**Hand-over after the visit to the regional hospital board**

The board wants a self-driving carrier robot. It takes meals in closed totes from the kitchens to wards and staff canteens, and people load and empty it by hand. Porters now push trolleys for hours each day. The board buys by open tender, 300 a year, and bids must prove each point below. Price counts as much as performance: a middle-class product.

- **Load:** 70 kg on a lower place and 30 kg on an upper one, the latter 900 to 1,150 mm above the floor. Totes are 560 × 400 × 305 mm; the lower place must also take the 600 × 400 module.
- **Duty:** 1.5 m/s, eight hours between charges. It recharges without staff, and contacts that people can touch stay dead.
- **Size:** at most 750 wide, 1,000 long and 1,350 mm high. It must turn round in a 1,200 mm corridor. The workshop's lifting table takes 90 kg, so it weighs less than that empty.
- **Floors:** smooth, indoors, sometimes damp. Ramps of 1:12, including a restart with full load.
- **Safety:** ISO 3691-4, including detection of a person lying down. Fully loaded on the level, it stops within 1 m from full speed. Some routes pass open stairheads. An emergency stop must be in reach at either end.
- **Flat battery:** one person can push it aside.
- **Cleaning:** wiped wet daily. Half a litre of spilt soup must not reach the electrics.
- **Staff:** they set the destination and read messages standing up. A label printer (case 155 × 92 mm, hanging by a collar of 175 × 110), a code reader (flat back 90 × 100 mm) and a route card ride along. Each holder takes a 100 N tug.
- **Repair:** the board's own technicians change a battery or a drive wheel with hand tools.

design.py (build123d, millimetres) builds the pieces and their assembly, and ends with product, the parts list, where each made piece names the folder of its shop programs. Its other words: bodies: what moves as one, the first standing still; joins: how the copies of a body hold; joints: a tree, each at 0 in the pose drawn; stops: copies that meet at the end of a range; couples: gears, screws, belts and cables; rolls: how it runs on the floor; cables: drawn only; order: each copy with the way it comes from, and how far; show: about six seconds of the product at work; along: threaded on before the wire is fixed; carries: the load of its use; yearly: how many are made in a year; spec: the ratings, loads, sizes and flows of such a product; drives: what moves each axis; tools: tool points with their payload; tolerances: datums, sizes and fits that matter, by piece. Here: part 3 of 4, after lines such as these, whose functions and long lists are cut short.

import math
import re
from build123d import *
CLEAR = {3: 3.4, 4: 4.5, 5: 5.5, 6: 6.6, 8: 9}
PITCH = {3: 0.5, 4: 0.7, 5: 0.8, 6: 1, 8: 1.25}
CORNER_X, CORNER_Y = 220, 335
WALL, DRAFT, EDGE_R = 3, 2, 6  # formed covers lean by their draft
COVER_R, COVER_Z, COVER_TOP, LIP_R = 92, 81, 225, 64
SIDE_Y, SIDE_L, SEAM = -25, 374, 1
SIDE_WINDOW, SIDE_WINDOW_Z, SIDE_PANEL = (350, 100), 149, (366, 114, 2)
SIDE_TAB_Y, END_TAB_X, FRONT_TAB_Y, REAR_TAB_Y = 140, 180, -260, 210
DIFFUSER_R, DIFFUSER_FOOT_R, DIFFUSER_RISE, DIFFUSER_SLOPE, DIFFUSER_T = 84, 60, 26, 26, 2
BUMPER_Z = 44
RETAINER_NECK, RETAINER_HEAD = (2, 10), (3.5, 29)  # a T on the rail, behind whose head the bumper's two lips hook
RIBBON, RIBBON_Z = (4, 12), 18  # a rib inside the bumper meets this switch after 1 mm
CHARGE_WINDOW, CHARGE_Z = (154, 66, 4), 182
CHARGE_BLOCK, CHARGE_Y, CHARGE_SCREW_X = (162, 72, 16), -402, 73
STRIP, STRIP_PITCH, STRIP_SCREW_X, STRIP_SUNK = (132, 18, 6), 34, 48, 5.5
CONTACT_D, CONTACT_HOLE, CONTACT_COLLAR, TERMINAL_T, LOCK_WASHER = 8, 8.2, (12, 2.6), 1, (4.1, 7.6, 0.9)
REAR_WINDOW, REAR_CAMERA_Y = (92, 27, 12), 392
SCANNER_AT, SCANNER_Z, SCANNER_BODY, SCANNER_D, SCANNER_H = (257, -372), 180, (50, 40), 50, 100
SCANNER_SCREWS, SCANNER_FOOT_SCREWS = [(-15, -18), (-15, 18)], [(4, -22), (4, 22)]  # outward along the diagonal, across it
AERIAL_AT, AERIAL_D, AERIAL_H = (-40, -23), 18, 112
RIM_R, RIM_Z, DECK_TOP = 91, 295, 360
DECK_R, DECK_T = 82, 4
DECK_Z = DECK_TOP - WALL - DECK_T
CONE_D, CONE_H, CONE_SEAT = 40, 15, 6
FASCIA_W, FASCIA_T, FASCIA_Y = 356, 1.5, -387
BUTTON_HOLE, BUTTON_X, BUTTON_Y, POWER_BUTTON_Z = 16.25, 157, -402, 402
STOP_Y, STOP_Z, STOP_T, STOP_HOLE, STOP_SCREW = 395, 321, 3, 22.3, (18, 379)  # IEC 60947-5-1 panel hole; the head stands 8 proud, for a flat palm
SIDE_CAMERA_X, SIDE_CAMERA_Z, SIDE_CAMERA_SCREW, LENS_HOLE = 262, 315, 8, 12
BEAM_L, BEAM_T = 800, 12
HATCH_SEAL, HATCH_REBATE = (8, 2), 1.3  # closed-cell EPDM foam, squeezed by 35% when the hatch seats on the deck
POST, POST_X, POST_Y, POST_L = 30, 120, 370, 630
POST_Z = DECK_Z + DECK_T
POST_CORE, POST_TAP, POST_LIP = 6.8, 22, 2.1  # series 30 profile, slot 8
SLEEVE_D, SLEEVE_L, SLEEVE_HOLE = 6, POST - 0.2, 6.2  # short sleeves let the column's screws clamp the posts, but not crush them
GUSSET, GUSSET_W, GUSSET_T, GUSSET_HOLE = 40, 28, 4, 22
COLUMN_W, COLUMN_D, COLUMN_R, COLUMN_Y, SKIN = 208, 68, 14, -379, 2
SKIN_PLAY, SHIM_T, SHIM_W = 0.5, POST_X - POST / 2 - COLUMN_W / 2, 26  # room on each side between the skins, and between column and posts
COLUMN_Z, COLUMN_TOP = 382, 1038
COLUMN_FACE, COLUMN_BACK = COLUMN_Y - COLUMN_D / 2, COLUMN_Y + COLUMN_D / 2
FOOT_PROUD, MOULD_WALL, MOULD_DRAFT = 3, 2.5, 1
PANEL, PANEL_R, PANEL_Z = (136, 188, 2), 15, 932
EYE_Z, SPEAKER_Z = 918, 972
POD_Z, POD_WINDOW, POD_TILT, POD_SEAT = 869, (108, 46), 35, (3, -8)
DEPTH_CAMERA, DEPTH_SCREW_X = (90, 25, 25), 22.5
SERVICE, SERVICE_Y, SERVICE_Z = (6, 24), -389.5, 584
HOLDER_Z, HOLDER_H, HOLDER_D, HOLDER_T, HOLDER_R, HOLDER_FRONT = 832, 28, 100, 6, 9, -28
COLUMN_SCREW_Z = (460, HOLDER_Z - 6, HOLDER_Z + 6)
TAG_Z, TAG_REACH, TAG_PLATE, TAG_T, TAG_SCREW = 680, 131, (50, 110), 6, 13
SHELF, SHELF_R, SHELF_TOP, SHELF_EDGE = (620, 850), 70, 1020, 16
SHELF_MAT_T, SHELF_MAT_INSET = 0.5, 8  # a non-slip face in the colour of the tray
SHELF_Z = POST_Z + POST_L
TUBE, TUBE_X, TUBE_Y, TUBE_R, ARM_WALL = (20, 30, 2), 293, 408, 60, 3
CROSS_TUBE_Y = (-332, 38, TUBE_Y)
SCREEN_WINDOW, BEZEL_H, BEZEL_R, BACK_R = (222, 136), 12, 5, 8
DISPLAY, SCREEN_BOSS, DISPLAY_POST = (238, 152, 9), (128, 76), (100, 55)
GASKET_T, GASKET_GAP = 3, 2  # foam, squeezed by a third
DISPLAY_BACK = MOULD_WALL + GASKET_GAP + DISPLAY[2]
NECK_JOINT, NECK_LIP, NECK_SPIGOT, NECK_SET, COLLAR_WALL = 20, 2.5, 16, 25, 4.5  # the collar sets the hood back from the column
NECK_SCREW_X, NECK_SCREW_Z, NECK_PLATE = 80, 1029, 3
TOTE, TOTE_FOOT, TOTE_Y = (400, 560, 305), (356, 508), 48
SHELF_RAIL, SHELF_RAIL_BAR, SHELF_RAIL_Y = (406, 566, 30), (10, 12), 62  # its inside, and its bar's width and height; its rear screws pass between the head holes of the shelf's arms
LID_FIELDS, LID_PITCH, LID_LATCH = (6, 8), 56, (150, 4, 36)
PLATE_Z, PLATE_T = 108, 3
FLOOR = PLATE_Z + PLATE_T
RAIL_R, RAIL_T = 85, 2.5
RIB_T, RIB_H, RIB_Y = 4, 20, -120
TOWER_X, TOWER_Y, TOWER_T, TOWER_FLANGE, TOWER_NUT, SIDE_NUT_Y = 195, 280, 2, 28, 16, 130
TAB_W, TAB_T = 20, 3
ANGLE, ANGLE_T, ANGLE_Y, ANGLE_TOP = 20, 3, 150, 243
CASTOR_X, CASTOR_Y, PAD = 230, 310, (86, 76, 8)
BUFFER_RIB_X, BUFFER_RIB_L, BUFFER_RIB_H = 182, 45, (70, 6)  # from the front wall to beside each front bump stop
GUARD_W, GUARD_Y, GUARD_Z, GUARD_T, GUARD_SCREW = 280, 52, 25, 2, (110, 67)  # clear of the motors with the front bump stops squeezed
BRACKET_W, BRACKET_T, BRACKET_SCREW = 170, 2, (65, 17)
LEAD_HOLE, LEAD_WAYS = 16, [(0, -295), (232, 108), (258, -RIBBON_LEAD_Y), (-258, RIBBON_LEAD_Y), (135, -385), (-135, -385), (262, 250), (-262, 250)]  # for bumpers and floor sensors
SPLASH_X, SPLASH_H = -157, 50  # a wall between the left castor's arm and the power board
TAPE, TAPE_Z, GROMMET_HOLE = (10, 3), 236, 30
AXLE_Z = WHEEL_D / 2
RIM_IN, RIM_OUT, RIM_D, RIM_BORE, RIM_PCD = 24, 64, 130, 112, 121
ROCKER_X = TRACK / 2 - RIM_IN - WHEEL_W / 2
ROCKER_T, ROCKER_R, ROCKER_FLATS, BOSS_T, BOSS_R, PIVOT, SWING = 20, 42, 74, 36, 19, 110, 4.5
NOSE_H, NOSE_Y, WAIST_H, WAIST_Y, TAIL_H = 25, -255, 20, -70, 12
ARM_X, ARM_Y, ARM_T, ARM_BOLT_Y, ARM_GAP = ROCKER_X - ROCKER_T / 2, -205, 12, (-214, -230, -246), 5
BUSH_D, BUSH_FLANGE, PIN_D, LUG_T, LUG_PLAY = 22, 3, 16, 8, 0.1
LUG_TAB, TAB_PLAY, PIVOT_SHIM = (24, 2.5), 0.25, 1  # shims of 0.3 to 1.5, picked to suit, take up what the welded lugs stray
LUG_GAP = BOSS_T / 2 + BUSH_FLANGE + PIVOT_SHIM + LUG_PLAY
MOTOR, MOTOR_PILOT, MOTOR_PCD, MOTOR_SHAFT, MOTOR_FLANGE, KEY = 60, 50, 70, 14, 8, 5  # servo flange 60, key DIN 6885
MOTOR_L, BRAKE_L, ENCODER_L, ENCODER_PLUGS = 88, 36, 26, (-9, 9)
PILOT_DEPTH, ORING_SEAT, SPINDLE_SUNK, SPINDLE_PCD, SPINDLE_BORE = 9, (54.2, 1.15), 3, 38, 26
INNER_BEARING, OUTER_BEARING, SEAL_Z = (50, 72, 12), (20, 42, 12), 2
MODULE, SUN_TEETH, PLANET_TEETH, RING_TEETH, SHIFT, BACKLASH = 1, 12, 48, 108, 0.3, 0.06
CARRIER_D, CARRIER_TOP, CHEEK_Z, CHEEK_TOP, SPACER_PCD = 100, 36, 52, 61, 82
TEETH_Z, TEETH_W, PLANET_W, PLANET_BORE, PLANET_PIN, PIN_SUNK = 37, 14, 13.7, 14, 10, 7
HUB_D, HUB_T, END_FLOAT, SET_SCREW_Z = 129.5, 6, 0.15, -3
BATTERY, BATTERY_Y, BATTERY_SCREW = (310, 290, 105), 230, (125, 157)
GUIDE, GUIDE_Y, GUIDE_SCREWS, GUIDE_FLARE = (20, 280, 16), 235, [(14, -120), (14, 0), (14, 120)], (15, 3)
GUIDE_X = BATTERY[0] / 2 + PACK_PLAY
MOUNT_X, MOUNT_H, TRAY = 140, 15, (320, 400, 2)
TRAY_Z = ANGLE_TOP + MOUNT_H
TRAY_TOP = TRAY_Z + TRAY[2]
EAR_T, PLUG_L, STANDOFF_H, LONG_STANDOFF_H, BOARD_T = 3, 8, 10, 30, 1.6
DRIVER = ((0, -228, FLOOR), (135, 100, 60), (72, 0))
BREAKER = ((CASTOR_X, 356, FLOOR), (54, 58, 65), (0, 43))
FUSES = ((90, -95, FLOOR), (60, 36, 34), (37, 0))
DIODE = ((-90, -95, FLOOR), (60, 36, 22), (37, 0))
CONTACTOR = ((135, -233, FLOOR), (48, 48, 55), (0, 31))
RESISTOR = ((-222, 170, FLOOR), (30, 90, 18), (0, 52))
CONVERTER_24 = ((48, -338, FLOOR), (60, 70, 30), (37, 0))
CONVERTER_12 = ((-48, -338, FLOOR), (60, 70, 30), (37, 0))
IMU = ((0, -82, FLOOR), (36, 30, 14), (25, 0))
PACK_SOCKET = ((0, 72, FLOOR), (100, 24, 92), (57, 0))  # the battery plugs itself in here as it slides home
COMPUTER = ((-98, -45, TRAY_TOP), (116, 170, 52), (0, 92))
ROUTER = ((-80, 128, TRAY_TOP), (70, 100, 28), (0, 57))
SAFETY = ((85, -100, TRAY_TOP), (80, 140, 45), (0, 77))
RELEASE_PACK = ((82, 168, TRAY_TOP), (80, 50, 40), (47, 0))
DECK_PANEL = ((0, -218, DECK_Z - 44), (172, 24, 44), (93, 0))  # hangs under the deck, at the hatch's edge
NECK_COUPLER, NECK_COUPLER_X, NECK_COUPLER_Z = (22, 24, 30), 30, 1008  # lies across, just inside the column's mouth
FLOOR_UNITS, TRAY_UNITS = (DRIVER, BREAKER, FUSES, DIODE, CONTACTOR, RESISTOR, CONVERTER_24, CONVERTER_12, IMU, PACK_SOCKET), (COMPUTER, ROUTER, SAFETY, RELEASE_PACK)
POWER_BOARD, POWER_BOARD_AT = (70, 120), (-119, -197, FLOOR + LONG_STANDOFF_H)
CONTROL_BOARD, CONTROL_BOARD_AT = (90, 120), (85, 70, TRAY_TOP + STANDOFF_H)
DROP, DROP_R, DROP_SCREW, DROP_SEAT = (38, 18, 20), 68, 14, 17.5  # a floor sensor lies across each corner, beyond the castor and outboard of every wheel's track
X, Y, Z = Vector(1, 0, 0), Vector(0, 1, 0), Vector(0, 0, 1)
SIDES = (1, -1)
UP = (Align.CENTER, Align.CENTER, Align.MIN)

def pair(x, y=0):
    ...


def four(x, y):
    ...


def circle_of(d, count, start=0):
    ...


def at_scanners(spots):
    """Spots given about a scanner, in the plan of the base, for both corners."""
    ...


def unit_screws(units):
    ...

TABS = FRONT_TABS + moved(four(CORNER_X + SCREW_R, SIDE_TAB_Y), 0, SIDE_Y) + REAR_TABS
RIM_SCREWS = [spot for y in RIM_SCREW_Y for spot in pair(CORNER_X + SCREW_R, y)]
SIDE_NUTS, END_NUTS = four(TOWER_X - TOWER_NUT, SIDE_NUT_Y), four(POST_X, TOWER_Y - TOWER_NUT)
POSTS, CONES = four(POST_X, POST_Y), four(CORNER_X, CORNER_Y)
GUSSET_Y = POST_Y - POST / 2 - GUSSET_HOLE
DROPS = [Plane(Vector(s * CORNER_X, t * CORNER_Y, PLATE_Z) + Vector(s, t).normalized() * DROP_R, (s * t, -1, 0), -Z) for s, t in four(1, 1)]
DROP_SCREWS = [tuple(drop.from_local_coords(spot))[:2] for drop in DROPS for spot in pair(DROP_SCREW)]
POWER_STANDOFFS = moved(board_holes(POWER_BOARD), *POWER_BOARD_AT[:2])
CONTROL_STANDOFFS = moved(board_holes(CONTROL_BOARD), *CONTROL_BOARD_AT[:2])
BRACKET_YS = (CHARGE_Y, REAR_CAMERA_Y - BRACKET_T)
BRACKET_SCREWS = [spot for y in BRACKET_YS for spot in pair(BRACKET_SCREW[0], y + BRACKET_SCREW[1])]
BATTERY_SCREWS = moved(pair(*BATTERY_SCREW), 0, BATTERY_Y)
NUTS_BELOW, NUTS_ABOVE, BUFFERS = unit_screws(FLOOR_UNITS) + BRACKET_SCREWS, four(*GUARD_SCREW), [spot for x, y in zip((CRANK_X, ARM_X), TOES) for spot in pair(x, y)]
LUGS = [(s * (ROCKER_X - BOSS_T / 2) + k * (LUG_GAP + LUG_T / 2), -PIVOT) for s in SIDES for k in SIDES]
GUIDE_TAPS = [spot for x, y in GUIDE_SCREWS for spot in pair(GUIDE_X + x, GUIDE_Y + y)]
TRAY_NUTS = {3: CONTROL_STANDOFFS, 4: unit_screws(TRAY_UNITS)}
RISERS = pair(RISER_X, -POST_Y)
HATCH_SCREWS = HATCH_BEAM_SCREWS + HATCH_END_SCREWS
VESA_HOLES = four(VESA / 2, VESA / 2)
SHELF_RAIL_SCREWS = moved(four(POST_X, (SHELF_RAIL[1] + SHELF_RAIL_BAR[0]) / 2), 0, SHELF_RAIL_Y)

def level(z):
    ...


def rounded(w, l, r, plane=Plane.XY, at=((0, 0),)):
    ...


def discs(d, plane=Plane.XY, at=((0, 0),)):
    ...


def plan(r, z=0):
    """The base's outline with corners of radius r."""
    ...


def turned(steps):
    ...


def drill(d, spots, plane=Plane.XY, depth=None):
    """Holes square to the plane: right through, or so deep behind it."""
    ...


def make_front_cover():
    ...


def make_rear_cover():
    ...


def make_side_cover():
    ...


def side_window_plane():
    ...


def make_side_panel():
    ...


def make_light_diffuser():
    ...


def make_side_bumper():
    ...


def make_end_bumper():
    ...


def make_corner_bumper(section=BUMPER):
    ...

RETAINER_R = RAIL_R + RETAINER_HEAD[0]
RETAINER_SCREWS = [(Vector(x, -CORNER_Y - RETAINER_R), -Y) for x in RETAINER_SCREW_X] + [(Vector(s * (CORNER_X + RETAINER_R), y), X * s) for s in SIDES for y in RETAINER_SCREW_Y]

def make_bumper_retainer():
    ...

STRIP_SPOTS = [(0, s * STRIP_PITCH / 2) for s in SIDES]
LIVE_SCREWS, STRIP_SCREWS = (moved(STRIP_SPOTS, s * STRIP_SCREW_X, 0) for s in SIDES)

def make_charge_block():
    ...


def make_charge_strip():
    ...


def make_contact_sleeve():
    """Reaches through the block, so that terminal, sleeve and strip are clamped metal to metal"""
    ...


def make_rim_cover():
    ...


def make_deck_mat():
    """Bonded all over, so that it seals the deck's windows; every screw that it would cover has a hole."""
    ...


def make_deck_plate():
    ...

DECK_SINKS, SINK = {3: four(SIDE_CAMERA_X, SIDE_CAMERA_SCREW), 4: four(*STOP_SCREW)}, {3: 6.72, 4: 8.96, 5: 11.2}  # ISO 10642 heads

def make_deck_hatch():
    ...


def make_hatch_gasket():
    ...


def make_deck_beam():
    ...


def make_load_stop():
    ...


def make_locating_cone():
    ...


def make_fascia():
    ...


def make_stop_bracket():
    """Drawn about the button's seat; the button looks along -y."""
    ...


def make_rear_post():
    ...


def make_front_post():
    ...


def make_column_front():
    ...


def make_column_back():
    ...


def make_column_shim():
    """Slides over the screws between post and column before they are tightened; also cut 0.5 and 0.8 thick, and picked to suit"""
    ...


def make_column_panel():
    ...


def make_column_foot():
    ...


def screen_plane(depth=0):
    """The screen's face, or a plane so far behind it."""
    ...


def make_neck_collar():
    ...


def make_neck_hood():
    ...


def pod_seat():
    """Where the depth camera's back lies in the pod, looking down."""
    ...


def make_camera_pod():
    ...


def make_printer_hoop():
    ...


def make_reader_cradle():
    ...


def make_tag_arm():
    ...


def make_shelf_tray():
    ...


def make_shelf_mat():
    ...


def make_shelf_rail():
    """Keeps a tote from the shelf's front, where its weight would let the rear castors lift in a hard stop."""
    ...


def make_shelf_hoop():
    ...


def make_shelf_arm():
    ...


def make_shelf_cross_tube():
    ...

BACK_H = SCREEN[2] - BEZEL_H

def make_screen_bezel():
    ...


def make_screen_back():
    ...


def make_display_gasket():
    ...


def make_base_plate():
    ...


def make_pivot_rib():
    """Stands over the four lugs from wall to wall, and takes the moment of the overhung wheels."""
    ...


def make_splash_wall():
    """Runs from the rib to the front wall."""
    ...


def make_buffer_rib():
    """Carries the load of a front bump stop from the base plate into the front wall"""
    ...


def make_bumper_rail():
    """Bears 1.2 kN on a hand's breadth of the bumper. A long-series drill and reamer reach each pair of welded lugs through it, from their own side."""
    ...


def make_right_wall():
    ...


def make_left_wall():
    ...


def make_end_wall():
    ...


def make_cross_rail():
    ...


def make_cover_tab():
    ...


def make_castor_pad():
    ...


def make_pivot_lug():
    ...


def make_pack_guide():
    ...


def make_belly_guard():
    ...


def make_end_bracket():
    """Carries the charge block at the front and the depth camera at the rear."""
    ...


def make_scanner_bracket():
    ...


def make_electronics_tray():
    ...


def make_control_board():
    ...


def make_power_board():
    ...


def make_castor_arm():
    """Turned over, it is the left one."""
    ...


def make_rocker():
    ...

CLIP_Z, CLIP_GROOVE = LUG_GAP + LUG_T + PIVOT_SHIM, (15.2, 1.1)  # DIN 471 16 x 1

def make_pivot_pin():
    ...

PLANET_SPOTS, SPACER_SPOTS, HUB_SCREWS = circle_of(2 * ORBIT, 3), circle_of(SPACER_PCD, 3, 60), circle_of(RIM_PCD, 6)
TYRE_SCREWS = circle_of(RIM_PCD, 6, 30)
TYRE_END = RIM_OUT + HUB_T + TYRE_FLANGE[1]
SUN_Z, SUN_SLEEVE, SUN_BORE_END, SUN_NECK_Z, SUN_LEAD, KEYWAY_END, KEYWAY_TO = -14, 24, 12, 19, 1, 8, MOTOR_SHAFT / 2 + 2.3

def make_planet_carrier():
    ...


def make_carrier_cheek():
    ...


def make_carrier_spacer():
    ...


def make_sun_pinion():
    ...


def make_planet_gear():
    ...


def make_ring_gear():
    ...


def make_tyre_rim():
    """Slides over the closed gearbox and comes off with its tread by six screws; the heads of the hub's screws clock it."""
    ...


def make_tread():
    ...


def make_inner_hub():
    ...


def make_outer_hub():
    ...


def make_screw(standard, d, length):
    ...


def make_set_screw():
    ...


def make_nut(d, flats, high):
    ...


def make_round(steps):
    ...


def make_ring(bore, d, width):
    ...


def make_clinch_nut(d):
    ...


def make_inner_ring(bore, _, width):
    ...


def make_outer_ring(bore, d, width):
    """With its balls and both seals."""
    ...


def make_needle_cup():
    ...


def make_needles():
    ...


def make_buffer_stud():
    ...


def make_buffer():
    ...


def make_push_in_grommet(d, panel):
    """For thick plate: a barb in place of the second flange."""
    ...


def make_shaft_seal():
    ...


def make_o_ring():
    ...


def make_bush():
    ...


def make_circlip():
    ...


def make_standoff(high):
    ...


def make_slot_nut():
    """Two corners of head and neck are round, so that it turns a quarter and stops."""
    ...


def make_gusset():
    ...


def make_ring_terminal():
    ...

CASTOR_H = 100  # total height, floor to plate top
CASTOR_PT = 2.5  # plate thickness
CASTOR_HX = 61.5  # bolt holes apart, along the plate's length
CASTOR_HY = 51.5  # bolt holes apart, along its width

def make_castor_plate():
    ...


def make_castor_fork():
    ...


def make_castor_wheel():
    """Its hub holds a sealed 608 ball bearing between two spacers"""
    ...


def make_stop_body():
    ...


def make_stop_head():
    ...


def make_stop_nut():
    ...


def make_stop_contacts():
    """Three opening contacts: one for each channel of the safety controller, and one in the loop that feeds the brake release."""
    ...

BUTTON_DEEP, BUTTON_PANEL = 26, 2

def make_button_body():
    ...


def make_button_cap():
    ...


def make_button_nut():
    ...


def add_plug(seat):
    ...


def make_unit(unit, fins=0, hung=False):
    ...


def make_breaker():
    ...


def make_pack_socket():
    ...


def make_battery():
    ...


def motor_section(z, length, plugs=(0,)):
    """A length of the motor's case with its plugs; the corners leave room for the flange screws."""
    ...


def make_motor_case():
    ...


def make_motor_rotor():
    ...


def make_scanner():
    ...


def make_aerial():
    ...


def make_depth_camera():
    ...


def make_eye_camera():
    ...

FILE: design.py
def make_side_camera():
    drop = SIDE_CAMERA_Z - DECK_Z
    with BuildPart() as camera:
        extrude(rounded(12, 28, 2), drop)
        extrude(rounded(28, 28, 3, Plane.YZ.offset(-6), [(0, drop)]), 36)
        extrude(discs(16, Plane.YZ, [(0, drop)]), 44)
        add_plug(Plane((-6, 0, drop), Y, -X))
        drill(3, [(0, s * SIDE_CAMERA_SCREW) for s in SIDES], depth=8)
    return camera.part


def make_drop_sensor():
    w, l, h = DROP
    with BuildPart() as sensor:
        extrude(rounded(w, l, 3), h)
        drill(7, pair(5), level(h), 1)
        with Locations(*[(x, y, h) for x, y in pair(DROP_SCREW)]):
            CounterBoreHole(CLEAR[3] / 2, 3.25, h - DROP_SEAT)
        extrude(discs(10, Plane.YZ.offset(w / 2), [(0, h / 2)]), PLUG_L)  # keyed M8 plug
    return sensor.part


def make_service_socket():
    with BuildPart() as socket:
        extrude(rounded(SERVICE[0] + 6, SERVICE[1] + 8, 2), -14)
        extrude(rounded(SERVICE[0] - 0.5, SERVICE[1] - 0.5, 2.5), SKIN + 1)
        extrude(rounded(3.4, 9, 1.5, level(-14)), 1, mode=Mode.SUBTRACT)  # USB-C
    return socket.part


def make_speaker():
    with BuildPart() as speaker:
        revolve(turned([(0, -6), (14, -6), (34, 0), (40, 0), (40, -4), (24, -10), (24, -18), (0, -18)]))
        add_plug(Plane((0, 0, -18), X, -Z))
    return speaker.part


def make_touchscreen():
    with BuildPart() as screen:
        extrude(rounded(*DISPLAY[:2], 3), DISPLAY[2])
        add_plug(Plane((0, 0, 0), X, -Z))
    return screen.part


def make_neck_coupler():
    w, l, h = NECK_COUPLER
    with BuildPart() as coupler:
        extrude(rounded(w, l, 2), h / 2, both=True)
        for s in SIDES:
            add_plug(Plane((0, 0, s * h / 2), X, Z * s))
    return coupler.part


def make_slab(w, l, t):
    with BuildPart() as slab:
        Box(w, l, t, align=UP)
    return slab.part


def make_end_ribbon():
    """Laid along one end and round both its corners."""
    with BuildPart() as ribbon:
        extrude(plan(RETAINER_R + RIBBON[0]) - plan(RETAINER_R), RIBBON[1] / 2, both=True)
        split(bisect_by=Plane((0, CORNER_Y, 0), z_dir=Y))
    return ribbon.part


def make_tote():
    w, l, h = TOTE
    with BuildPart() as tote:
        loft([rounded(*TOTE_FOOT, 24), rounded(w - 20, l - 24, 24, level(h))], ruled=True)
        extrude(rounded(w - 4, l - 4, 28, level(h)), -4)
        loft([rounded(TOTE_FOOT[0] - 4, TOTE_FOOT[1] - 4, 22, level(2)), rounded(w - 24, l - 28, 22, level(h))], ruled=True, mode=Mode.SUBTRACT)
    return tote.part


def make_tote_lid():
    with BuildPart() as lid:
        extrude(rounded(TOTE[0] + 1, TOTE[1] + 1, 30, level(2)), -18)
        extrude(rounded(TOTE[0] - 3, TOTE[1] - 3, 28), -16, mode=Mode.SUBTRACT)
        with BuildSketch(level(2)):  # a grid of shallow fields between ribs
            with GridLocations(LID_PITCH, LID_PITCH, *LID_FIELDS):
                Rectangle(LID_PITCH - 6, LID_PITCH - 6)
        extrude(amount=-0.8, mode=Mode.SUBTRACT)
        extrude(rounded(*LID_LATCH[:2], 1, level(2), [(0, s * (TOTE[1] + LID_LATCH[1]) / 2) for s in SIDES]), -LID_LATCH[2])
    return lid.part


# Places


def on(point, way=Z):
    """At point, with the piece's z along way and its x level."""
    return Location(Plane(point, Y if way.X else X, way))


def over(spots, z, way=Z):
    return [on((x, y, z), way) for x, y in spots]


def within(frames, places):
    return [frame * place for frame in frames for place in places]


def put(piece, places):
    return [place * piece for place in places]


HERE, QUARTER, TURNED = Location(), Rot(0, 0, 90), Rot(0, 0, 180)

BOTH_ENDS = [HERE, TURNED]
DRIVES = [on((s * ROCKER_X, 0, AXLE_Z), X * s) for s in SIDES]
MOTORS = [drive * Pos(0, 0, -ROCKER_T) * turn for drive, turn in zip(DRIVES, BOTH_ENDS)]
PIVOTS = within(DRIVES, [Pos(-PIVOT, 0, -BOSS_T / 2)])
PLANET_Z = (CARRIER_TOP + CHEEK_Z - PLANET_W) / 2
NEEDLES = within(DRIVES, over(PLANET_SPOTS, PLANET_Z + PLANET_W / 2))
CASTORS = within(over(four(CASTOR_X, CASTOR_Y), CASTOR_H), [Rot(0, 0, -90)])
SCANNERS = within(BOTH_ENDS, [Pos(*SCANNER_AT, SCANNER_Z) * Rot(0, 0, -45)])
SIDE_COVERS = within([Pos(0, SIDE_Y, COVER_Z)], within(BOTH_ENDS, [Pos(CORNER_X + COVER_R, 0, 0)]))
SIDE_RAILS = within(BOTH_ENDS, [Pos(CORNER_X + RAIL_R, 0, BUMPER_Z) * Rot(0, 0, -90)])
END_RAILS = within(BOTH_ENDS, [Pos(0, CORNER_Y + RAIL_R, BUMPER_Z)])
STOPS = [on((0, -s * STOP_Y, STOP_Z), -Y * s) for s in SIDES]
BUTTONS = [*over(pair(BUTTON_X, BUTTON_Y), DECK_TOP + FASCIA_T), on((0, COLUMN_FACE, POWER_BUTTON_Z), -Y)]
CHARGER, REAR_CAMERA = on((0, CHARGE_Y, CHARGE_Z), -Y), on((0, REAR_CAMERA_Y, CHARGE_Z), Y)
POD = on((0, COLUMN_FACE - PANEL[2], POD_Z), -Y)
GUSSETS = [Location(Plane((x, y - s * POST / 2, z), X * (-s * up), Z * up)) for z, up in ((POST_Z, 1), (SHELF_Z, -1)) for x, y in POSTS for s in [y / POST_Y]]
TAG = on((-POST_X, POST_Y - POST / 2, TAG_Z), -Y)
TAG_SCREWS = [(0, s * TAG_SCREW) for s in SIDES]
CASTOR_SCREWS = over(four(CASTOR_HX / 2, CASTOR_HY / 2), -CASTOR_PT, -Z)
TERMINALS = within([CHARGER], over(LIVE_SCREWS, -CONTACT_COLLAR[1], -Z))
RETAINERS = within(BOTH_ENDS, [Pos(0, 0, BUMPER_Z + RIBBON_Z)])
COUPLER = Pos(NECK_COUPLER_X, COLUMN_FACE + SKIN + NECK_COUPLER[1] / 2, NECK_COUPLER_Z) * Rot(0, -90, 0)
FLOOR_SENSORS = [Location(drop) for drop in DROPS]
NECK_SCREWS = [on((x, COLUMN_Y + y, NECK_SCREW_Z), Y * y) for x, y in four(NECK_SCREW_X, COLUMN_D / 2)]
BEZEL = Location(screen_plane(BEZEL_H))
BACK = BEZEL * Rot(0, 180, 0)

if __name__ == "__main__":
    assembly = Compound(children=[
        Location((0, 0, PLATE_Z)) * make_base_plate(),  # Base plate-1
        *put(make_castor_pad(), CASTORS[2:]),  # Castor pad
        *put(make_pivot_lug(), [on((x - LUG_T / 2, y, AXLE_Z), X) for x, y in LUGS]),  # Pivot lug
        Location((0, RIB_Y, FLOOR + RIB_H / 2)) * make_pivot_rib(),  # Pivot rib-1
        Location((SPLASH_X, 0, FLOOR)) * make_splash_wall(),  # Splash wall-1
        *put(make_buffer_rib(), over(pair(BUFFER_RIB_X, -TOWER_Y), FLOOR)),  # Buffer rib
        *put(make_bumper_rail(), within(BOTH_ENDS, [Pos(0, 0, BUMPER_Z)])),  # Bumper rail
        Location((TOWER_X, 0, FLOOR)) * make_right_wall(),  # Right wall-1
        Location((-TOWER_X, 0, FLOOR)) * make_left_wall(),  # Left wall-1
        *put(make_end_wall(), within(BOTH_ENDS, [Pos(0, TOWER_Y, FLOOR)])),  # End wall
        *put(make_cross_rail(), within(BOTH_ENDS, [on((0, ANGLE_Y + ANGLE / 2, ANGLE_TOP), -Z)])),  # Cross rail
        *put(make_cover_tab(), [Location(Plane((x, y, FLOOR), (0, y, 0) if abs(x) == END_TAB_X else (x, 0, 0), Z)) for x, y in TABS]),  # Cover tab
        *put(make_clinch_nut(5), over(SIDE_NUTS, DECK_Z - TOWER_T, -Z) + over(END_NUTS, DECK_Z - BEAM_T - TOWER_T, -Z)),  # Deck nut
        *put(make_clinch_nut(4), over(NUTS_BELOW, PLATE_Z, -Z) + over(NUTS_ABOVE, FLOOR)),  # Plate nut
        *put(make_clinch_nut(5), over(BATTERY_SCREWS, PLATE_Z, -Z)),  # Pack nut
        *put(make_clinch_nut(6), over(BUFFERS, FLOOR)),  # Bump stop nut
        *put(make_clinch_nut(4), over(TABS, COVER_TOP - WALL - TAB_T, -Z)),  # Tab nut
        *put(make_clinch_nut(4), over(four(MOUNT_X, ANGLE_Y), ANGLE_TOP - ANGLE_T, -Z)),  # Rail nut
        *put(make_push_in_grommet(LEAD_HOLE, PLATE_T), over(LEAD_WAYS, FLOOR)),  # Lead grommet
        *put(make_castor_plate(), CASTORS),  # Castor plate
        *put(make_castor_fork(), CASTORS),  # Castor fork
        *put(make_castor_wheel(), CASTORS),  # Castor wheel
        *put(make_screw("ISO7380", 8, 12), within(CASTORS[2:], CASTOR_SCREWS)),  # Castor screw
        *put(make_screw("ISO7380", 8, 16), within(CASTORS[:2], CASTOR_SCREWS)),  # Front castor screw
        *put(make_castor_arm(), [Pos(0, 0, CASTOR_H + ARM_T / 2) * Rot(0, turn, 0) for turn in (0, 180)]),  # Castor arm
        *put(make_screw("ISO4762", 8, 65), over([(s * ARM_X, y) for s in SIDES for y in ARM_BOLT_Y], AXLE_Z - NOSE_H, -Z)),  # Arm screw
        *put(make_rocker(), DRIVES),  # Rocker
        *put(make_bush(), within(PIVOTS, [on((0, 0, s * BOSS_T / 2), Z * s) for s in SIDES])),  # Pivot bush
        *put(make_pivot_pin(), PIVOTS),  # Pivot pin
        *put(make_circlip(), within(PIVOTS, [on((0, 0, s * (CLIP_Z + 0.05)), Z * s) for s in SIDES])),  # Circlip
        *put(make_ring(PIN_D + 0.05, BUSH_D, PIVOT_SHIM), within(PIVOTS, [on((0, 0, s * z), Z * -s) for z in (LUG_GAP, CLIP_Z) for s in SIDES])),  # Pivot shim
        *put(make_buffer_stud(), over(BUFFERS, PLATE_Z)),  # Bump stop stud
        *put(make_buffer(), over(BUFFERS, PLATE_Z)),  # Bump stop
        *put(make_motor_case(), MOTORS),  # Motor stator
        *put(make_motor_rotor(), within(DRIVES, [Pos(0, 0, -ROCKER_T)])),  # Motor rotor
        *put(motor_section(-MOTOR_L, BRAKE_L), MOTORS),  # Motor brake
        *put(motor_section(-MOTOR_L - BRAKE_L, ENCODER_L, ENCODER_PLUGS), MOTORS),  # Motor encoder
        *put(make_o_ring(), within(DRIVES, [Pos(0, 0, ORING_SEAT[1] / 2 - ROCKER_T)])),  # Flange O-ring
        *put(make_screw("ISO4762", 5, 20), within(MOTORS, over(circle_of(MOTOR_PCD, 4, 45), -MOTOR_FLANGE, -Z))),  # Flange screw
        *put(make_sun_pinion(), DRIVES),  # Sun pinion
        *put(make_set_screw(), within(DRIVES, [on((-SUN_SLEEVE / 2, 0, SET_SCREW_Z), -X)])),  # Set screw
        *put(make_planet_carrier(), DRIVES),  # Planet carrier
        *put(make_screw("ISO4762", 5, 16), within(DRIVES, over(circle_of(SPINDLE_PCD, 6), PILOT_DEPTH - ROCKER_T, -Z))),  # Spindle screw
        *put(make_round([(0, 0), (PLANET_PIN - 1, 0), (PLANET_PIN, 2), (PLANET_PIN, 30, 0.6), (0, 30)]), within(DRIVES, over(PLANET_SPOTS, CARRIER_TOP - PIN_SUNK))),  # Planet pin
        *put(make_ring(PLANET_PIN + 0.05, 16, 1), within(DRIVES, over(PLANET_SPOTS, CARRIER_TOP) + over(PLANET_SPOTS, CHEEK_Z, -Z))),  # Thrust shim
        *put(make_planet_gear(), within(within(DRIVES, over(PLANET_SPOTS, PLANET_Z)), [Rot(0, 0, 180 / PLANET_TEETH)])),  # Planet gear
        *put(make_needle_cup(), NEEDLES),  # Needle cup
        *put(make_needles(), NEEDLES),  # Needle cage
        *put(make_carrier_spacer(), within(DRIVES, over(SPACER_SPOTS, CARRIER_TOP))),  # Carrier spacer
        *put(make_carrier_cheek(), DRIVES),  # Carrier cheek
        *put(make_screw("ISO7380", 6, 35), within(DRIVES, over(SPACER_SPOTS, CHEEK_TOP))),  # Cheek screw
        *put(make_ring_gear(), WHEELS := within(DRIVES, [Rot(0, 0, 180 / RING_TEETH)])),  # Ring gear
        *put(make_tyre_rim(), WHEELS),  # Tyre rim
        *put(make_tread(), WHEELS),  # Tread
        *put(make_screw("ISO7380", 4, 16), within(WHEELS, over(TYRE_SCREWS, TYRE_END))),  # Tyre screw
        *put(make_inner_hub(), WHEELS),  # Inner hub
        *put(make_outer_hub(), WHEELS),  # Outer hub
        *put(make_screw("ISO7380", 4, 12), within(WHEELS, over(HUB_SCREWS, RIM_IN - HUB_T, -Z))),  # Inner hub screw
        *put(make_screw("ISO7380", 4, 12), within(WHEELS, over(HUB_SCREWS, RIM_OUT + HUB_T))),  # Outer hub screw
        *put(make_inner_ring(*INNER_BEARING), within(DRIVES, [on((0, 0, RIM_IN), -Z)])),  # Large bearing inner
        *put(make_outer_ring(*INNER_BEARING), within(DRIVES, [on((0, 0, RIM_IN), -Z)])),  # Large bearing outer
        *put(make_inner_ring(*OUTER_BEARING), within(DRIVES, [Pos(0, 0, RIM_OUT)])),  # Small bearing inner
        *put(make_outer_ring(*OUTER_BEARING), within(DRIVES, [Pos(0, 0, RIM_OUT)])),  # Small bearing outer
        *put(make_shaft_seal(), within(DRIVES, [Pos(0, 0, SEAL_Z)])),  # Hub seal
        Location((0, 0, PLATE_Z)) * make_belly_guard(),  # Belly guard-1
        *put(make_screw("ISO7380", 4, 8), over(four(*GUARD_SCREW), PLATE_Z - GUARD_T, -Z)),  # Guard screw
        *put(make_pack_guide(), within([Pos(0, GUIDE_Y, FLOOR)], within(BOTH_ENDS, [Pos(GUIDE_X, 0, 0)]))),  # Pack guide
        *put(make_screw("ISO7380", 4, 20), over(GUIDE_TAPS, FLOOR + GUIDE[2])),  # Guide screw
        Location((0, BATTERY_Y, FLOOR)) * make_battery(),  # Battery-1
        Location(PACK_SOCKET[0]) * make_pack_socket(),  # Pack socket-1
        *put(make_screw("ISO7380", 5, 8), over(BATTERY_SCREWS, FLOOR + EAR_T)),  # Pack screw
        Location(DRIVER[0]) * make_unit(DRIVER, 15),  # Servo driver-1
        Location(BREAKER[0]) * make_breaker(),  # Breaker-1
        Location(FUSES[0]) * make_unit(FUSES),  # Fuse block-1
        Location(DIODE[0]) * make_unit(DIODE),  # Charge diode-1
        Location(CONTACTOR[0]) * make_unit(CONTACTOR),  # Contactor-1
        Location(RESISTOR[0]) * make_unit(RESISTOR),  # Braking resistor-1
        Location(CONVERTER_24[0]) * make_unit(CONVERTER_24),  # Converter 24 V-1
        Location(CONVERTER_12[0]) * make_unit(CONVERTER_12),  # Converter 12 V-1
        Location(IMU[0]) * make_unit(IMU),  # Inertial unit-1
        *put(make_screw("ISO7380", 4, 8), over(unit_screws(FLOOR_UNITS), FLOOR + EAR_T) + over(unit_screws(TRAY_UNITS), TRAY_TOP + EAR_T)),  # Unit screw
        *put(make_standoff(LONG_STANDOFF_H), over(POWER_STANDOFFS, FLOOR)),  # Long standoff
        *put(make_standoff(STANDOFF_H), over(CONTROL_STANDOFFS, TRAY_TOP)),  # Standoff
        Location(POWER_BOARD_AT) * make_power_board(),  # Power board-1
        Location(CONTROL_BOARD_AT) * make_control_board(),  # Control board-1
        *put(make_screw("ISO7380", 3, 6), over(POWER_STANDOFFS, POWER_BOARD_AT[2] + BOARD_T) + over(CONTROL_STANDOFFS, CONTROL_BOARD_AT[2] + BOARD_T)),  # Board screw
        *put(make_round([(0, -10), (4, -10), (4, 0), (15, 0), (15, MOUNT_H), (4, MOUNT_H), (4, MOUNT_H - 6), (0, MOUNT_H - 6)]), over(four(MOUNT_X, ANGLE_Y), ANGLE_TOP)),  # Tray mount
        Location((0, 0, TRAY_Z)) * make_electronics_tray(),  # Electronics tray-1
        *put(make_clinch_nut(4), over(TRAY_NUTS[4], TRAY_Z, -Z)),  # Tray nut
        *put(make_clinch_nut(3), over(TRAY_NUTS[3], TRAY_Z, -Z)),  # Standoff nut
        *put(make_screw("ISO7380", 4, 6), over(four(MOUNT_X, ANGLE_Y), TRAY_TOP)),  # Tray screw
        Location(COMPUTER[0]) * make_unit(COMPUTER, 13),  # Computer-1
        Location(ROUTER[0]) * make_unit(ROUTER),  # Router-1
        Location(SAFETY[0]) * make_unit(SAFETY),  # Safety controller-1
        Location(RELEASE_PACK[0]) * make_unit(RELEASE_PACK),  # Release pack-1
        *put(make_scanner_bracket(), SCANNERS),  # Scanner bracket
        *put(make_clinch_nut(5), over(at_scanners(SCANNER_FOOT_SCREWS), FLOOR + TAB_T)),  # Scanner foot nut
        *put(make_screw("ISO7380", 5, 8), over(at_scanners(SCANNER_FOOT_SCREWS), PLATE_Z, -Z)),  # Scanner foot screw
        *put(make_scanner(), SCANNERS),  # Laser scanner
        *put(make_screw("ISO7380", 4, 10), within(SCANNERS, over(SCANNER_SCREWS, -TAB_T, -Z))),  # Scanner screw
        *put(make_aerial(), within(SCANNERS, [Pos(*AERIAL_AT)])),  # Aerial
        *put(make_nut(6, 10, 3.2), within(SCANNERS, over([AERIAL_AT], -TAB_T, -Z))),  # Aerial nut
        *put(make_drop_sensor(), FLOOR_SENSORS),  # Drop sensor
        *put(make_screw("ISO7380", 3, 20), over(DROP_SCREWS, PLATE_Z - DROP_SEAT, -Z)),  # Drop screw
        *put(make_end_bracket(), [Pos(0, y, FLOOR) for y in BRACKET_YS]),  # End bracket
        *put(make_screw("ISO7380", 4, 8), over(BRACKET_SCREWS, FLOOR + BRACKET_T)),  # Bracket screw
        CHARGER * make_charge_block(),  # Charge block-1
        *put(make_charge_strip(), within([CHARGER], over(STRIP_SPOTS, CHARGE_BLOCK[2] - STRIP_SUNK))),  # Charge strip
        *put(make_contact_sleeve(), within([CHARGER], over(LIVE_SCREWS, 0))),  # Contact sleeve
        *put(make_ring_terminal(), TERMINALS),  # Ring terminal
        *put(make_ring(*LOCK_WASHER), within(TERMINALS, [Pos(0, 0, TERMINAL_T)])),  # Terminal washer
        *put(make_screw("ISO7380", 4, 20), within(TERMINALS, [Pos(0, 0, TERMINAL_T + LOCK_WASHER[2])])),  # Terminal screw
        *put(make_screw("ISO7380", 4, 16), within([CHARGER], over(STRIP_SCREWS, 0, -Z))),  # Strip screw
        *put(make_ring(4, 5, -6), within([CHARGER], over(pair(CHARGE_SCREW_X), 0, -Z))),  # Block insert
        *put(make_screw("ISO7380", 4, 8), within([CHARGER], over(pair(CHARGE_SCREW_X), -BRACKET_T, -Z))),  # Block screw
        *put(make_depth_camera(), [POD * Location(pod_seat()), REAR_CAMERA]),  # Depth camera
        *put(make_screw("ISO7380", 3, 8), within([POD * Location(pod_seat().offset(-EAR_T)), REAR_CAMERA * Pos(0, 0, -BRACKET_T)], over(pair(DEPTH_SCREW_X), 0, -Z))),  # Camera screw
        *put(make_slab(2 * TOWER_Y - 40, *TAPE), [on((s * TOWER_X, 0, TAPE_Z), X * s) for s in SIDES]),  # Side light tape
        *put(make_slab(2 * TOWER_X - 40, *TAPE), [on((0, s * TOWER_Y, TAPE_Z), Y * s) for s in SIDES]),  # End light tape
        *put(make_bumper_retainer(), RETAINERS),  # Bumper retainer
        *put(make_screw("ISO10642", 4, 8), within(RETAINERS, [on(at, way) for at, way in RETAINER_SCREWS])),  # Retainer screw
        *put(make_slab(2 * CORNER_Y, RIBBON[1], RIBBON[0]), within(SIDE_RAILS, [on((0, RETAINER_HEAD[0], RIBBON_Z), Y)])),  # Side ribbon switch
        *put(make_end_ribbon(), within(BOTH_ENDS, [Pos(0, 0, BUMPER_Z + RIBBON_Z)])),  # End ribbon switch
        *put(make_side_bumper(), SIDE_RAILS),  # Side bumper
        *put(make_end_bumper(), END_RAILS),  # End bumper
        *put(make_corner_bumper(), [Pos(x, y, BUMPER_Z) * Rot(0, 0, a) for (x, y), a in zip(CONES, (315, 225, 45, 135))]),  # Corner bumper
        Location((0, 0, COVER_Z)) * make_front_cover(),  # Front cover-1
        Location((0, 0, COVER_Z)) * make_rear_cover(),  # Rear cover-1
        *put(make_side_cover(), SIDE_COVERS),  # Side cover
        *put(make_side_panel(), within(SIDE_COVERS, [Location(side_window_plane().offset(-WALL - SIDE_PANEL[2]))])),  # Side panel
        Location((0, 0, COVER_TOP)) * make_light_diffuser(),  # Light diffuser-1
        *put(make_screw("ISO7380", 4, 12), over(TABS, COVER_TOP + DIFFUSER_T)),  # Cover screw
        Location((0, 0, DECK_Z)) * make_deck_plate(),  # Deck plate-1
        *put(make_deck_beam(), within(BOTH_ENDS, [Pos(POST_X, 0, DECK_Z)])),  # Deck beam
        *put(make_push_in_grommet(GROMMET_HOLE, DECK_T), over(RISERS, POST_Z)),  # Riser grommet
        Location(DECK_PANEL[0]) * make_unit(DECK_PANEL, hung=True),  # Deck connector-1
        *put(make_screw("ISO7380", 4, 6), over(unit_screws([DECK_PANEL]), DECK_Z - EAR_T, -Z)),  # Connector screw
        Location((0, 0, POST_Z)) * make_deck_hatch(),  # Deck hatch-1
        Location((0, 0, POST_Z + HATCH_REBATE - HATCH_SEAL[1])) * make_hatch_gasket(),  # Hatch gasket-1
        *put(make_screw("ISO10642", 3, 12), over(HATCH_SCREWS, DECK_TOP)),  # Hatch screw
        *put(make_screw("ISO7380", 5, 10), over(SIDE_NUTS, POST_Z)),  # Deck screw
        *put(make_screw("ISO7380", 5, 20), over(END_NUTS[2:], POST_Z)),  # Beam screw
        Location((0, 0, RIM_Z)) * make_rim_cover(),  # Rim cover-1
        *put(make_screw("ISO10642", 4, 8), over(RIM_SCREWS, DECK_TOP)),  # Rim screw
        Location((0, 0, POST_Z)) * make_deck_mat(),  # Deck mat-1
        Location((0, 0, POST_Z)) * make_load_stop(),  # Load stop-1
        *put(make_screw("ISO10642", 5, 25), over(END_NUTS[:2], DECK_TOP)),  # Load stop screw
        *put(make_locating_cone(), over(CONES, POST_Z)),  # Locating cone
        *put(make_screw("ISO4762", 5, 12), over(CONES, POST_Z + CONE_SEAT)),  # Cone screw
        *put(make_clinch_nut(5), over(CONES, DECK_Z, -Z)),  # Cone nut
        Location((0, BUTTON_Y, DECK_TOP)) * make_fascia(),  # Fascia-1
        *put(make_button_body(), BUTTONS[::2]),  # Button body
        *put(make_button_cap(), BUTTONS[::2]),  # Button cap
        *put(make_button_nut(), [at * Pos(0, 0, BUTTON_PANEL - t) for at, t in zip(BUTTONS[::2], (FASCIA_T + WALL, SKIN))]),  # Button nut
        BUTTONS[1] * make_button_body(),  # Release button body-1
        BUTTONS[1] * make_button_cap(),  # Release button cap-1
        BUTTONS[1] * Pos(0, 0, BUTTON_PANEL - FASCIA_T - WALL) * make_button_nut(),  # Release button nut-1
        *put(make_stop_bracket(), within(BOTH_ENDS, [Pos(0, -STOP_Y, STOP_Z)])),  # Stop bracket
        *put(make_clinch_nut(4), over(DECK_SINKS[4], DECK_Z - STOP_T, -Z)),  # Stop bracket nut
        *put(make_screw("ISO10642", 4, 10), over(DECK_SINKS[4], POST_Z)),  # Stop bracket screw
        *put(make_stop_body(), STOPS),  # Stop button body
        *put(make_stop_head(), STOPS),  # Stop button head
        *put(make_stop_nut(), within(STOPS, [Pos(0, 0, BUTTON_PANEL - STOP_T)])),  # Stop button nut
        *put(make_stop_contacts(), within(STOPS, [QUARTER])),  # Stop button contacts
        *put(make_side_camera(), within(BOTH_ENDS, [Pos(SIDE_CAMERA_X, 0, DECK_Z)])),  # Side camera
        *put(make_screw("ISO10642", 3, 10), over(DECK_SINKS[3], POST_Z)),  # Side camera screw
        *put(make_front_post(), over(POSTS[:2], POST_Z)),  # Front post
        *put(make_rear_post(), within(over(POSTS[2:], POST_Z), [TURNED])),  # Rear post
        *put(make_screw("ISO4762", 8, 30), over(POSTS, DECK_Z - BEAM_T, -Z)),  # Post foot screw
        *put(make_screw("ISO4762", 8, 20), over(POSTS, SHELF_Z + ARM_WALL)),  # Post head screw
        *put(make_gusset(), GUSSETS),  # Gusset
        *put(make_slot_nut(), within(within(GUSSETS, [on((0, -POST_LIP, GUSSET_HOLE), Y)]) + within([TAG], over(TAG_SCREWS, -POST_LIP)), [QUARTER])),  # Slot nut
        *put(make_screw("ISO4762", 5, 12), within(GUSSETS, [on((0, GUSSET_T, GUSSET_HOLE), Y)])),  # Slot screw
        *put(make_screw("ISO4762", 5, 16), within(GUSSETS[:4], [Pos(0, GUSSET_HOLE, GUSSET_T)]) + over(four(POST_X, GUSSET_Y), SHELF_Z + ARM_WALL)),  # Gusset screw
        *put(make_nut(5, 8, 4.7), within(GUSSETS[4:], [Pos(0, GUSSET_HOLE, GUSSET_T)])),  # Gusset nut
        TAG * make_tag_arm(),  # Tag arm-1
        *put(make_screw("ISO7380", 5, 12), within([TAG], over(TAG_SCREWS, TAG_T))),  # Tag screw
        Location((0, COLUMN_Y, DECK_TOP)) * make_column_foot(),  # Column foot-1
        Location((0, COLUMN_Y, COLUMN_Z)) * make_column_front(),  # Column front-1
        Location((0, COLUMN_Y, COLUMN_Z)) * make_column_back(),  # Column back-1
        *put(make_clinch_nut(4), [on((s * (COLUMN_W / 2 - 2 * SKIN - SKIN_PLAY), -POST_Y, z), -X * s) for z in COLUMN_SCREW_Z for s in SIDES]),  # Column nut

        *put(make_column_shim(), [on((s * (COLUMN_W + SHIM_T) / 2, -POST_Y, 0), X) for s in SIDES]),  # Column shim
        *put(make_ring(4.3, SLEEVE_D, SLEEVE_L), [on((s * (POST_X - POST / 2), -POST_Y, z), X * s) for z in COLUMN_SCREW_Z for s in SIDES]),  # Post sleeve
        *put(make_screw("ISO7380", 4, 40), [on((s * (POST_X + POST / 2), -POST_Y, COLUMN_SCREW_Z[0]), X * s) for s in SIDES]),  # Column screw
        *put(make_screw("ISO7380", 4, 45), [on((s * (POST_X + POST / 2 + HOLDER_T), -POST_Y, z), X * s) for z in COLUMN_SCREW_Z[1:] for s in SIDES]),  # Holder screw
        Location((POST_X + POST / 2, -POST_Y, HOLDER_Z)) * make_printer_hoop(),  # Printer hoop-1
        Location((-POST_X - POST / 2, -POST_Y, HOLDER_Z)) * make_reader_cradle(),  # Reader cradle-1
        on((0, COLUMN_FACE, PANEL_Z), -Y) * make_column_panel(),  # Column panel-1
        POD * make_camera_pod(),  # Camera pod-1
        on((0, COLUMN_FACE + SKIN, EYE_Z), -Y) * make_eye_camera(),  # Column camera-1
        on((0, COLUMN_FACE + SKIN, SPEAKER_Z), -Y) * make_speaker(),  # Speaker-1
        COUPLER * make_neck_coupler(),  # Neck coupler-1
        on((COLUMN_W / 2 - SKIN, SERVICE_Y, SERVICE_Z), X) * make_service_socket(),  # Service socket-1
        *put(make_shelf_arm(), over(pair(POST_X), SHELF_Z + POST / 2)),  # Shelf arm
        *put(make_shelf_hoop(), within(BOTH_ENDS, [Pos(0, 0, SHELF_Z + POST / 2)])),  # Shelf hoop
        *put(make_shelf_cross_tube(), [Pos(0, y, SHELF_Z + POST / 2) for y in CROSS_TUBE_Y]),  # Shelf cross tube
        Location((0, 0, SHELF_TOP - SHELF_EDGE)) * make_shelf_tray(),  # Shelf tray-1
        Location((0, 0, SHELF_TOP)) * make_shelf_mat(),  # Shelf mat-1
        Location((0, 0, SHELF_TOP + SHELF_MAT_T)) * make_shelf_rail(),  # Shelf rail-1
        *put(make_screw("ISO10642", 3, 20), over(SHELF_RAIL_SCREWS, SHELF_TOP + SHELF_MAT_T + SHELF_RAIL_BAR[1])),  # Shelf rail screw
        Location((0, COLUMN_Y, COLUMN_TOP)) * make_neck_collar(),  # Neck collar-1
        Location((0, COLUMN_Y + NECK_SET, COLUMN_TOP)) * make_neck_hood(),  # Neck hood-1
        *put(make_ring(4, 5, -6), within(NECK_SCREWS, [Pos(0, 0, -SKIN)])),  # Neck insert
        *put(make_screw("ISO7380", 4, 8), NECK_SCREWS),  # Neck screw
        BACK * make_screen_back(),  # Screen back-1
        *put(make_ring(4, 5, -6), within([BACK], over(VESA_HOLES, BACK_H))),  # Screen insert
        *put(make_screw("ISO7380", 4, 8), within([BACK], over(VESA_HOLES, BACK_H + NECK_PLATE))),  # Screen screw
        BEZEL * make_screen_bezel(),  # Screen bezel-1
        *put(make_screw("TAPPING", 2.9, 9.5), within([BACK], over(four(*SCREEN_BOSS), MOULD_WALL))),  # Bezel screw
        Location(screen_plane(MOULD_WALL + GASKET_T)) * make_display_gasket(),  # Display gasket-1
        Location(screen_plane(DISPLAY_BACK)) * make_touchscreen(),  # Touchscreen-1
        *put(make_tote(), [Pos(0, TOTE_Y, DECK_TOP), Pos(0, SHELF_RAIL_Y, SHELF_TOP + SHELF_MAT_T)]),  # Tote
        Location((0, TOTE_Y, DECK_TOP + TOTE[2])) * make_tote_lid(),  # Tote lid-1
    ])


def copies(name, first, last=None):
    """Copies 1 to first, or first to last."""
    return [f"{name}-{k}" for k in (range(first, last + 1) if last else range(1, first + 1))]


def share(name, k, count):
    """The k-th set of count copies."""
    return copies(name, (k - 1) * count + 1, k * count)


def made(material, finish, *names, **more):
    return {name: {"folder": name.lower().replace(" ", "_"), "material": material, "finish": finish, **more} for name in names}


def standard(size, *names):
    return {name: {"bought": size} for name in names}


def bought(name, sold_as, material, finish, grams, *threads, **more):
    return {name: {"bought": sold_as, "material": material, "finish": finish, "grams": grams, **({"threads": list(threads)} if threads else {}), **more}}


def thread(d, z0, z1, male=False, at=(0, 0), pitch=None):
    return {"male": male, "d": d, "pitch": pitch or PITCH[d], "from": [*at, z0], "to": [*at, z1]}


def joined(how, hosts, guests):
    """Each guest to its host; a single host takes them all."""
    return [[guest, host, how] for host, guest in zip(hosts * len(guests) if len(hosts) == 1 else hosts, guests)]


def step(what, way=None, travel=40):
    return {"put": [what] if isinstance(what, str) else what, **({"from": list(way), "travel": travel} if way else {})}


def led(what, *moves):
    return {**step(what), "path": [list(move) for move in moves]}


def group(name, *steps):
    return {"group": name, "steps": list(steps)}


def hinge(name, base, at, axis=X, **more):
    return {"name": name, "type": "hinge", "on": base, "moves": name, "at": list(at), "axis": list(axis), **more}


HANDS = ((1, "right", X), (2, "left", -X))
ENDS = ((1, "front", -Y), (2, "rear", Y))
WALLS = ["Right wall-1", "Left wall-1"]
SERVO = "brushless servo motor 48 V 400 W 1.27 N m, flange 60, with 24 V spring brake 1.0 N m and two-channel safety encoder 4096"
CASTOR = "swivel castor, top plate 77 x 67, 75 x 25 polyurethane wheel on a 608-2RS, 75 kg"
STOP = "emergency stop button 22 mm, 40 mm head, twist release, 3 NC"
BUTTON = "panel push button 16 mm, momentary, flush, 3 A"
RELEASE = "panel push button 16 mm, momentary, flush, two-pole, 3 A"
NEEDLE = "drawn cup needle bearing HK1012, 10 x 14 x 12"
BUFFER = "rubber stop buffer with stud 25 x 10, M6 x 18, 70 Shore A, 100 kg"
BEARING = "ball bearing 6910-2RS C3, 50 x 72 x 12"
STEEL, SHEET_ALLOY, ALLOY, PROFILE = "mild steel S235", "aluminium 5052-H32", "aluminium 6061-T6", "aluminium 6063-T6"
WHITE, GREY, DARK = "#dedbd5", "#6f6c72", "#35353a"


PIECES = {
    **made(STEEL, f"{DARK} paint", "Base plate", "Castor pad", "Pivot lug", "Pivot rib", "Splash wall", "Right wall", "Left wall", "End wall", "Cross rail", "Cover tab"),
    **made("structural steel S355", f"{DARK} paint", "Bumper rail"),
    **made(STEEL, "zinc steel", "Scanner bracket", "End bracket"),
    **made(STEEL, "#d9b84a paint", "Stop bracket"),
    **made(SHEET_ALLOY, "#b9b7b0 paint", "Reader cradle"),
    **made(SHEET_ALLOY, "aluminium", "Belly guard", "Electronics tray", "Column shim"),
    **made(SHEET_ALLOY, f"{WHITE} paint", "Column front", "Column back"),
    **made(SHEET_ALLOY, f"{GREY} paint", "Fascia", "Tag arm", "Printer hoop"),
    **made(ALLOY, "aluminium", "Rocker", "Castor arm", "Tyre rim", "Inner hub", "Outer hub", "Carrier spacer", "Deck plate", "Deck beam"),
    **made(ALLOY, "#7d7874 paint", "Deck hatch"),
    **made("aluminium 7075-T6", "aluminium", "Planet carrier", "Carrier cheek"),
    **made(PROFILE, "#c9c7c2 paint", "Front post", "Rear post", "Shelf arm", "Shelf hoop", "Shelf cross tube", "Shelf rail"),
    **made(PROFILE, "aluminium", "Bumper retainer"),
    **made(SHEET_ALLOY, "#97928f paint", "Load stop"),
    **made("case-hardening steel 16MnCr5", "steel", "Sun pinion", "Planet gear"),
    **made("alloy steel 42CrMo4", "steel", "Ring gear", "Pivot pin"),
    **made("TPU", "#3a3a3a plastic", "Tread"),
    **made("ABS", "#cfcac8 plastic", "Front cover", "Rear cover", "Side cover"),
    **made("ABS", f"{WHITE} plastic", "Rim cover", "Shelf tray"),
    **made("PC", "#ffe3cd plastic", "Light diffuser"),
    **made("acrylic", "#4f3f39 plastic", "Side panel"),
    **made("acrylic", f"{GREY} plastic", "Column panel"),
    **made("PC-ABS", "#ece4dc plastic", "Screen bezel"),
    **made("PC-ABS", f"{DARK} plastic", "Screen back"),
    **made("PC-ABS", f"{WHITE} plastic", "Neck hood", "Neck collar"),
    **made("PA12", f"{GREY} paint", "Camera pod"),
    **made("PC-ABS", "#ecca86 plastic", "Column foot"),
    **made("PA6", "#2b2220 plastic", "Charge block"),
    **made("acetal (POM)", "black plastic", "Locating cone", "Pack guide"),
    **made("copper", "nickel", "Charge strip"),
    **made("brass C360", "nickel", "Contact sleeve"),
    **made("rubber EPDM", "black rubber", "Side bumper", "End bumper", "Corner bumper"),
    **made("rubber", "#7d7874 plastic", "Deck mat"),
    **made("rubber", f"{WHITE} plastic", "Shelf mat"),
    **made("foam", "black rubber", "Display gasket", "Hatch gasket"),
    **made("FR4", "green plastic", "Control board", "Power board"),
    **made(STEEL, f"{DARK} paint", "Buffer rib"),
    **standard("ISO7380 M3x6", "Board screw"),
    **standard("ISO7380 M3x8", "Camera screw"),
    **standard("ISO7380 M3x20", "Drop screw"),
    **standard("ISO7380 M4x6", "Tray screw", "Connector screw"),
    **standard("ISO7380 M4x8", "Unit screw", "Guard screw", "Bracket screw", "Block screw", "Neck screw", "Screen screw"),
    **standard("ISO7380 M4x10", "Scanner screw"),
    **standard("ISO7380 M4x12", "Inner hub screw", "Outer hub screw", "Cover screw"),
    **standard("ISO7380 M4x16", "Strip screw", "Tyre screw"),
    **standard("ISO7380 M4x20", "Terminal screw", "Guide screw"),
    **standard("ISO7380 M4x40", "Column screw"),
    **standard("ISO7380 M4x45", "Holder screw"),
    **standard("ISO7380 M5x8", "Pack screw", "Scanner foot screw"),
    **standard("ISO7380 M5x10", "Deck screw"),
    **standard("ISO7380 M5x12", "Tag screw"),
    **standard("ISO7380 M5x20", "Beam screw"),
    **standard("ISO7380 M6x35", "Cheek screw"),
    **standard("ISO7380 M8x12", "Castor screw"),
    **standard("ISO7380 M8x16", "Front castor screw"),
    **standard("ISO4762 M5x12", "Cone screw", "Slot screw"),
    **standard("ISO4762 M5x16", "Spindle screw", "Gusset screw"),
    **standard("ISO4762 M5x20", "Flange screw"),
    **standard("ISO4762 M8x20", "Post head screw"),
    **standard("ISO4762 M8x30", "Post foot screw"),
    **standard("ISO4762 M8x65", "Arm screw"),
    **standard("ISO10642 M3x10", "Side camera screw"),
    **standard("ISO10642 M3x12", "Hatch screw"),
    **standard("ISO10642 M3x20", "Shelf rail screw"),
    **standard("ISO10642 M4x8", "Rim screw", "Retainer screw"),
    **standard("ISO10642 M4x10", "Stop bracket screw"),
    **standard("ISO10642 M5x25", "Load stop screw"),
    **standard("ISO4026 M4x5", "Set screw"),
    **standard("TAPPING 2.9x9.5", "Bezel screw"),
    **standard("ISO4032 M5", "Gusset nut"),
    **standard("ISO4035 M6", "Aerial nut"),
    **standard("CLINCH M3", "Standoff nut"),
    **standard("CLINCH M4", "Plate nut", "Tab nut", "Rail nut", "Tray nut", "Stop bracket nut", "Column nut"),
    **standard("CLINCH M5", "Deck nut", "Pack nut", "Scanner foot nut", "Cone nut"),
    **standard("CLINCH M6", "Bump stop nut"),
    **standard("INSERT M4x6", "Block insert", "Neck insert", "Screen insert"),
    **standard("ORING 50x1.5", "Flange O-ring"),
    **standard("BEARING 6004", "Small bearing inner", "Small bearing outer"),  # ordered in clearance C3
    **bought("Large bearing inner", BEARING, "bearing steel", "steel", 50),
    **bought("Large bearing outer", BEARING, "bearing steel", "steel", 82),
    **bought("Needle cup", NEEDLE, "case-hardened sheet steel", "bright steel", 2.6),
    **bought("Needle cage", NEEDLE, "bearing steel", "bright steel", 2.2),
    **bought("Planet pin", "hardened dowel pin 10 m6 x 30, steel, ISO 8734", "hardened steel, 60 HRC", "ground steel", 18.5),
    **bought("Thrust shim", "shim ring 10 x 16 x 1, steel, DIN 988", "steel", "steel", 1),
    **bought("Hub seal", "rotary shaft seal 48 x 72 x 8, type A, nbr", "rubber", "black rubber", 37),
    **bought("Pivot bush", "flanged sintered bush 16 x 22 x 16, flange 28 x 3", "sintered bronze", "brass", 23.6),
    **bought("Pivot shim", "shim ring 16 x 22 x 1, steel, DIN 988", "steel", "steel", 1.4),
    **bought("Circlip", "shaft circlip DIN 471 16 x 1, groove 15.2 x 1.1", "spring steel", "blackened steel", 0.8, flexible=True),
    **bought("Bump stop stud", BUFFER, "zinc steel", "zinc steel", 9.9, thread(6, 0, 18, True)),
    **bought("Bump stop", BUFFER, "rubber", "black rubber", 4),
    **bought("Riser grommet", "push-in rubber grommet for a 30 mm hole, 30 x 24, 4 mm panel", "rubber", "black rubber", 4.8),
    **bought("Lead grommet", "push-in rubber grommet for a 16 mm hole, 16 x 10, 3 mm panel", "rubber", "black rubber", 2),
    **bought("Castor plate", CASTOR, "zinc steel", "zinc steel", 153),
    **bought("Castor fork", CASTOR, "zinc steel", "zinc steel", 194),
    **bought("Castor wheel", CASTOR, "TPU", "grey plastic", 96),
    **bought("Motor stator", SERVO, "aluminium", "black paint", 950),
    **bought("Motor rotor", SERVO, "steel", "steel", 350),
    **bought("Motor brake", SERVO, "steel", "dark grey paint", 400),
    **bought("Motor encoder", SERVO, "aluminium", "black plastic", 100),
    **bought("Battery", "LiFePO4 battery pack 48 V 30 Ah 1440 Wh in a steel box with side runners and a recessed handle, with protection board (BMS), fuse and thermistor", "steel", "#27466e paint", 14000),
    **bought("Pack socket", "floating drawer connector on a foot: 2 x 75 A, 2 x 20 A, 8 signal poles", "pa6", "black plastic", 220),
    **bought("Servo driver", "dual servo driver 18 to 60 V, 2 x 30 A peak, CAN, quick-stop input, two-channel STO (PL d) with feedback, 24 V logic supply, 151 x 100 x 60", "aluminium", "black paint", 800),
    **bought("Breaker", "three-pole DC circuit breaker 80 V 40 A, lockable main switch", "pa6", "light grey plastic", 280),
    **bought("Fuse block", "fuse block with two separate 58 V blade fuses, 10 A and 20 A", "pa6", "black plastic", 60),
    **bought("Charge diode", "ideal-diode blocking module 80 V 30 A", "aluminium", "aluminium", 70),
    **bought("Release pack", "NiMH backup battery 24 V 0.6 Ah with its own charger and fuse", "ABS", "#27466e plastic", 300),
    **bought("Deck connector", "connector panel with 14 keyed feed-through couplers", "pa6", "black plastic", 110),
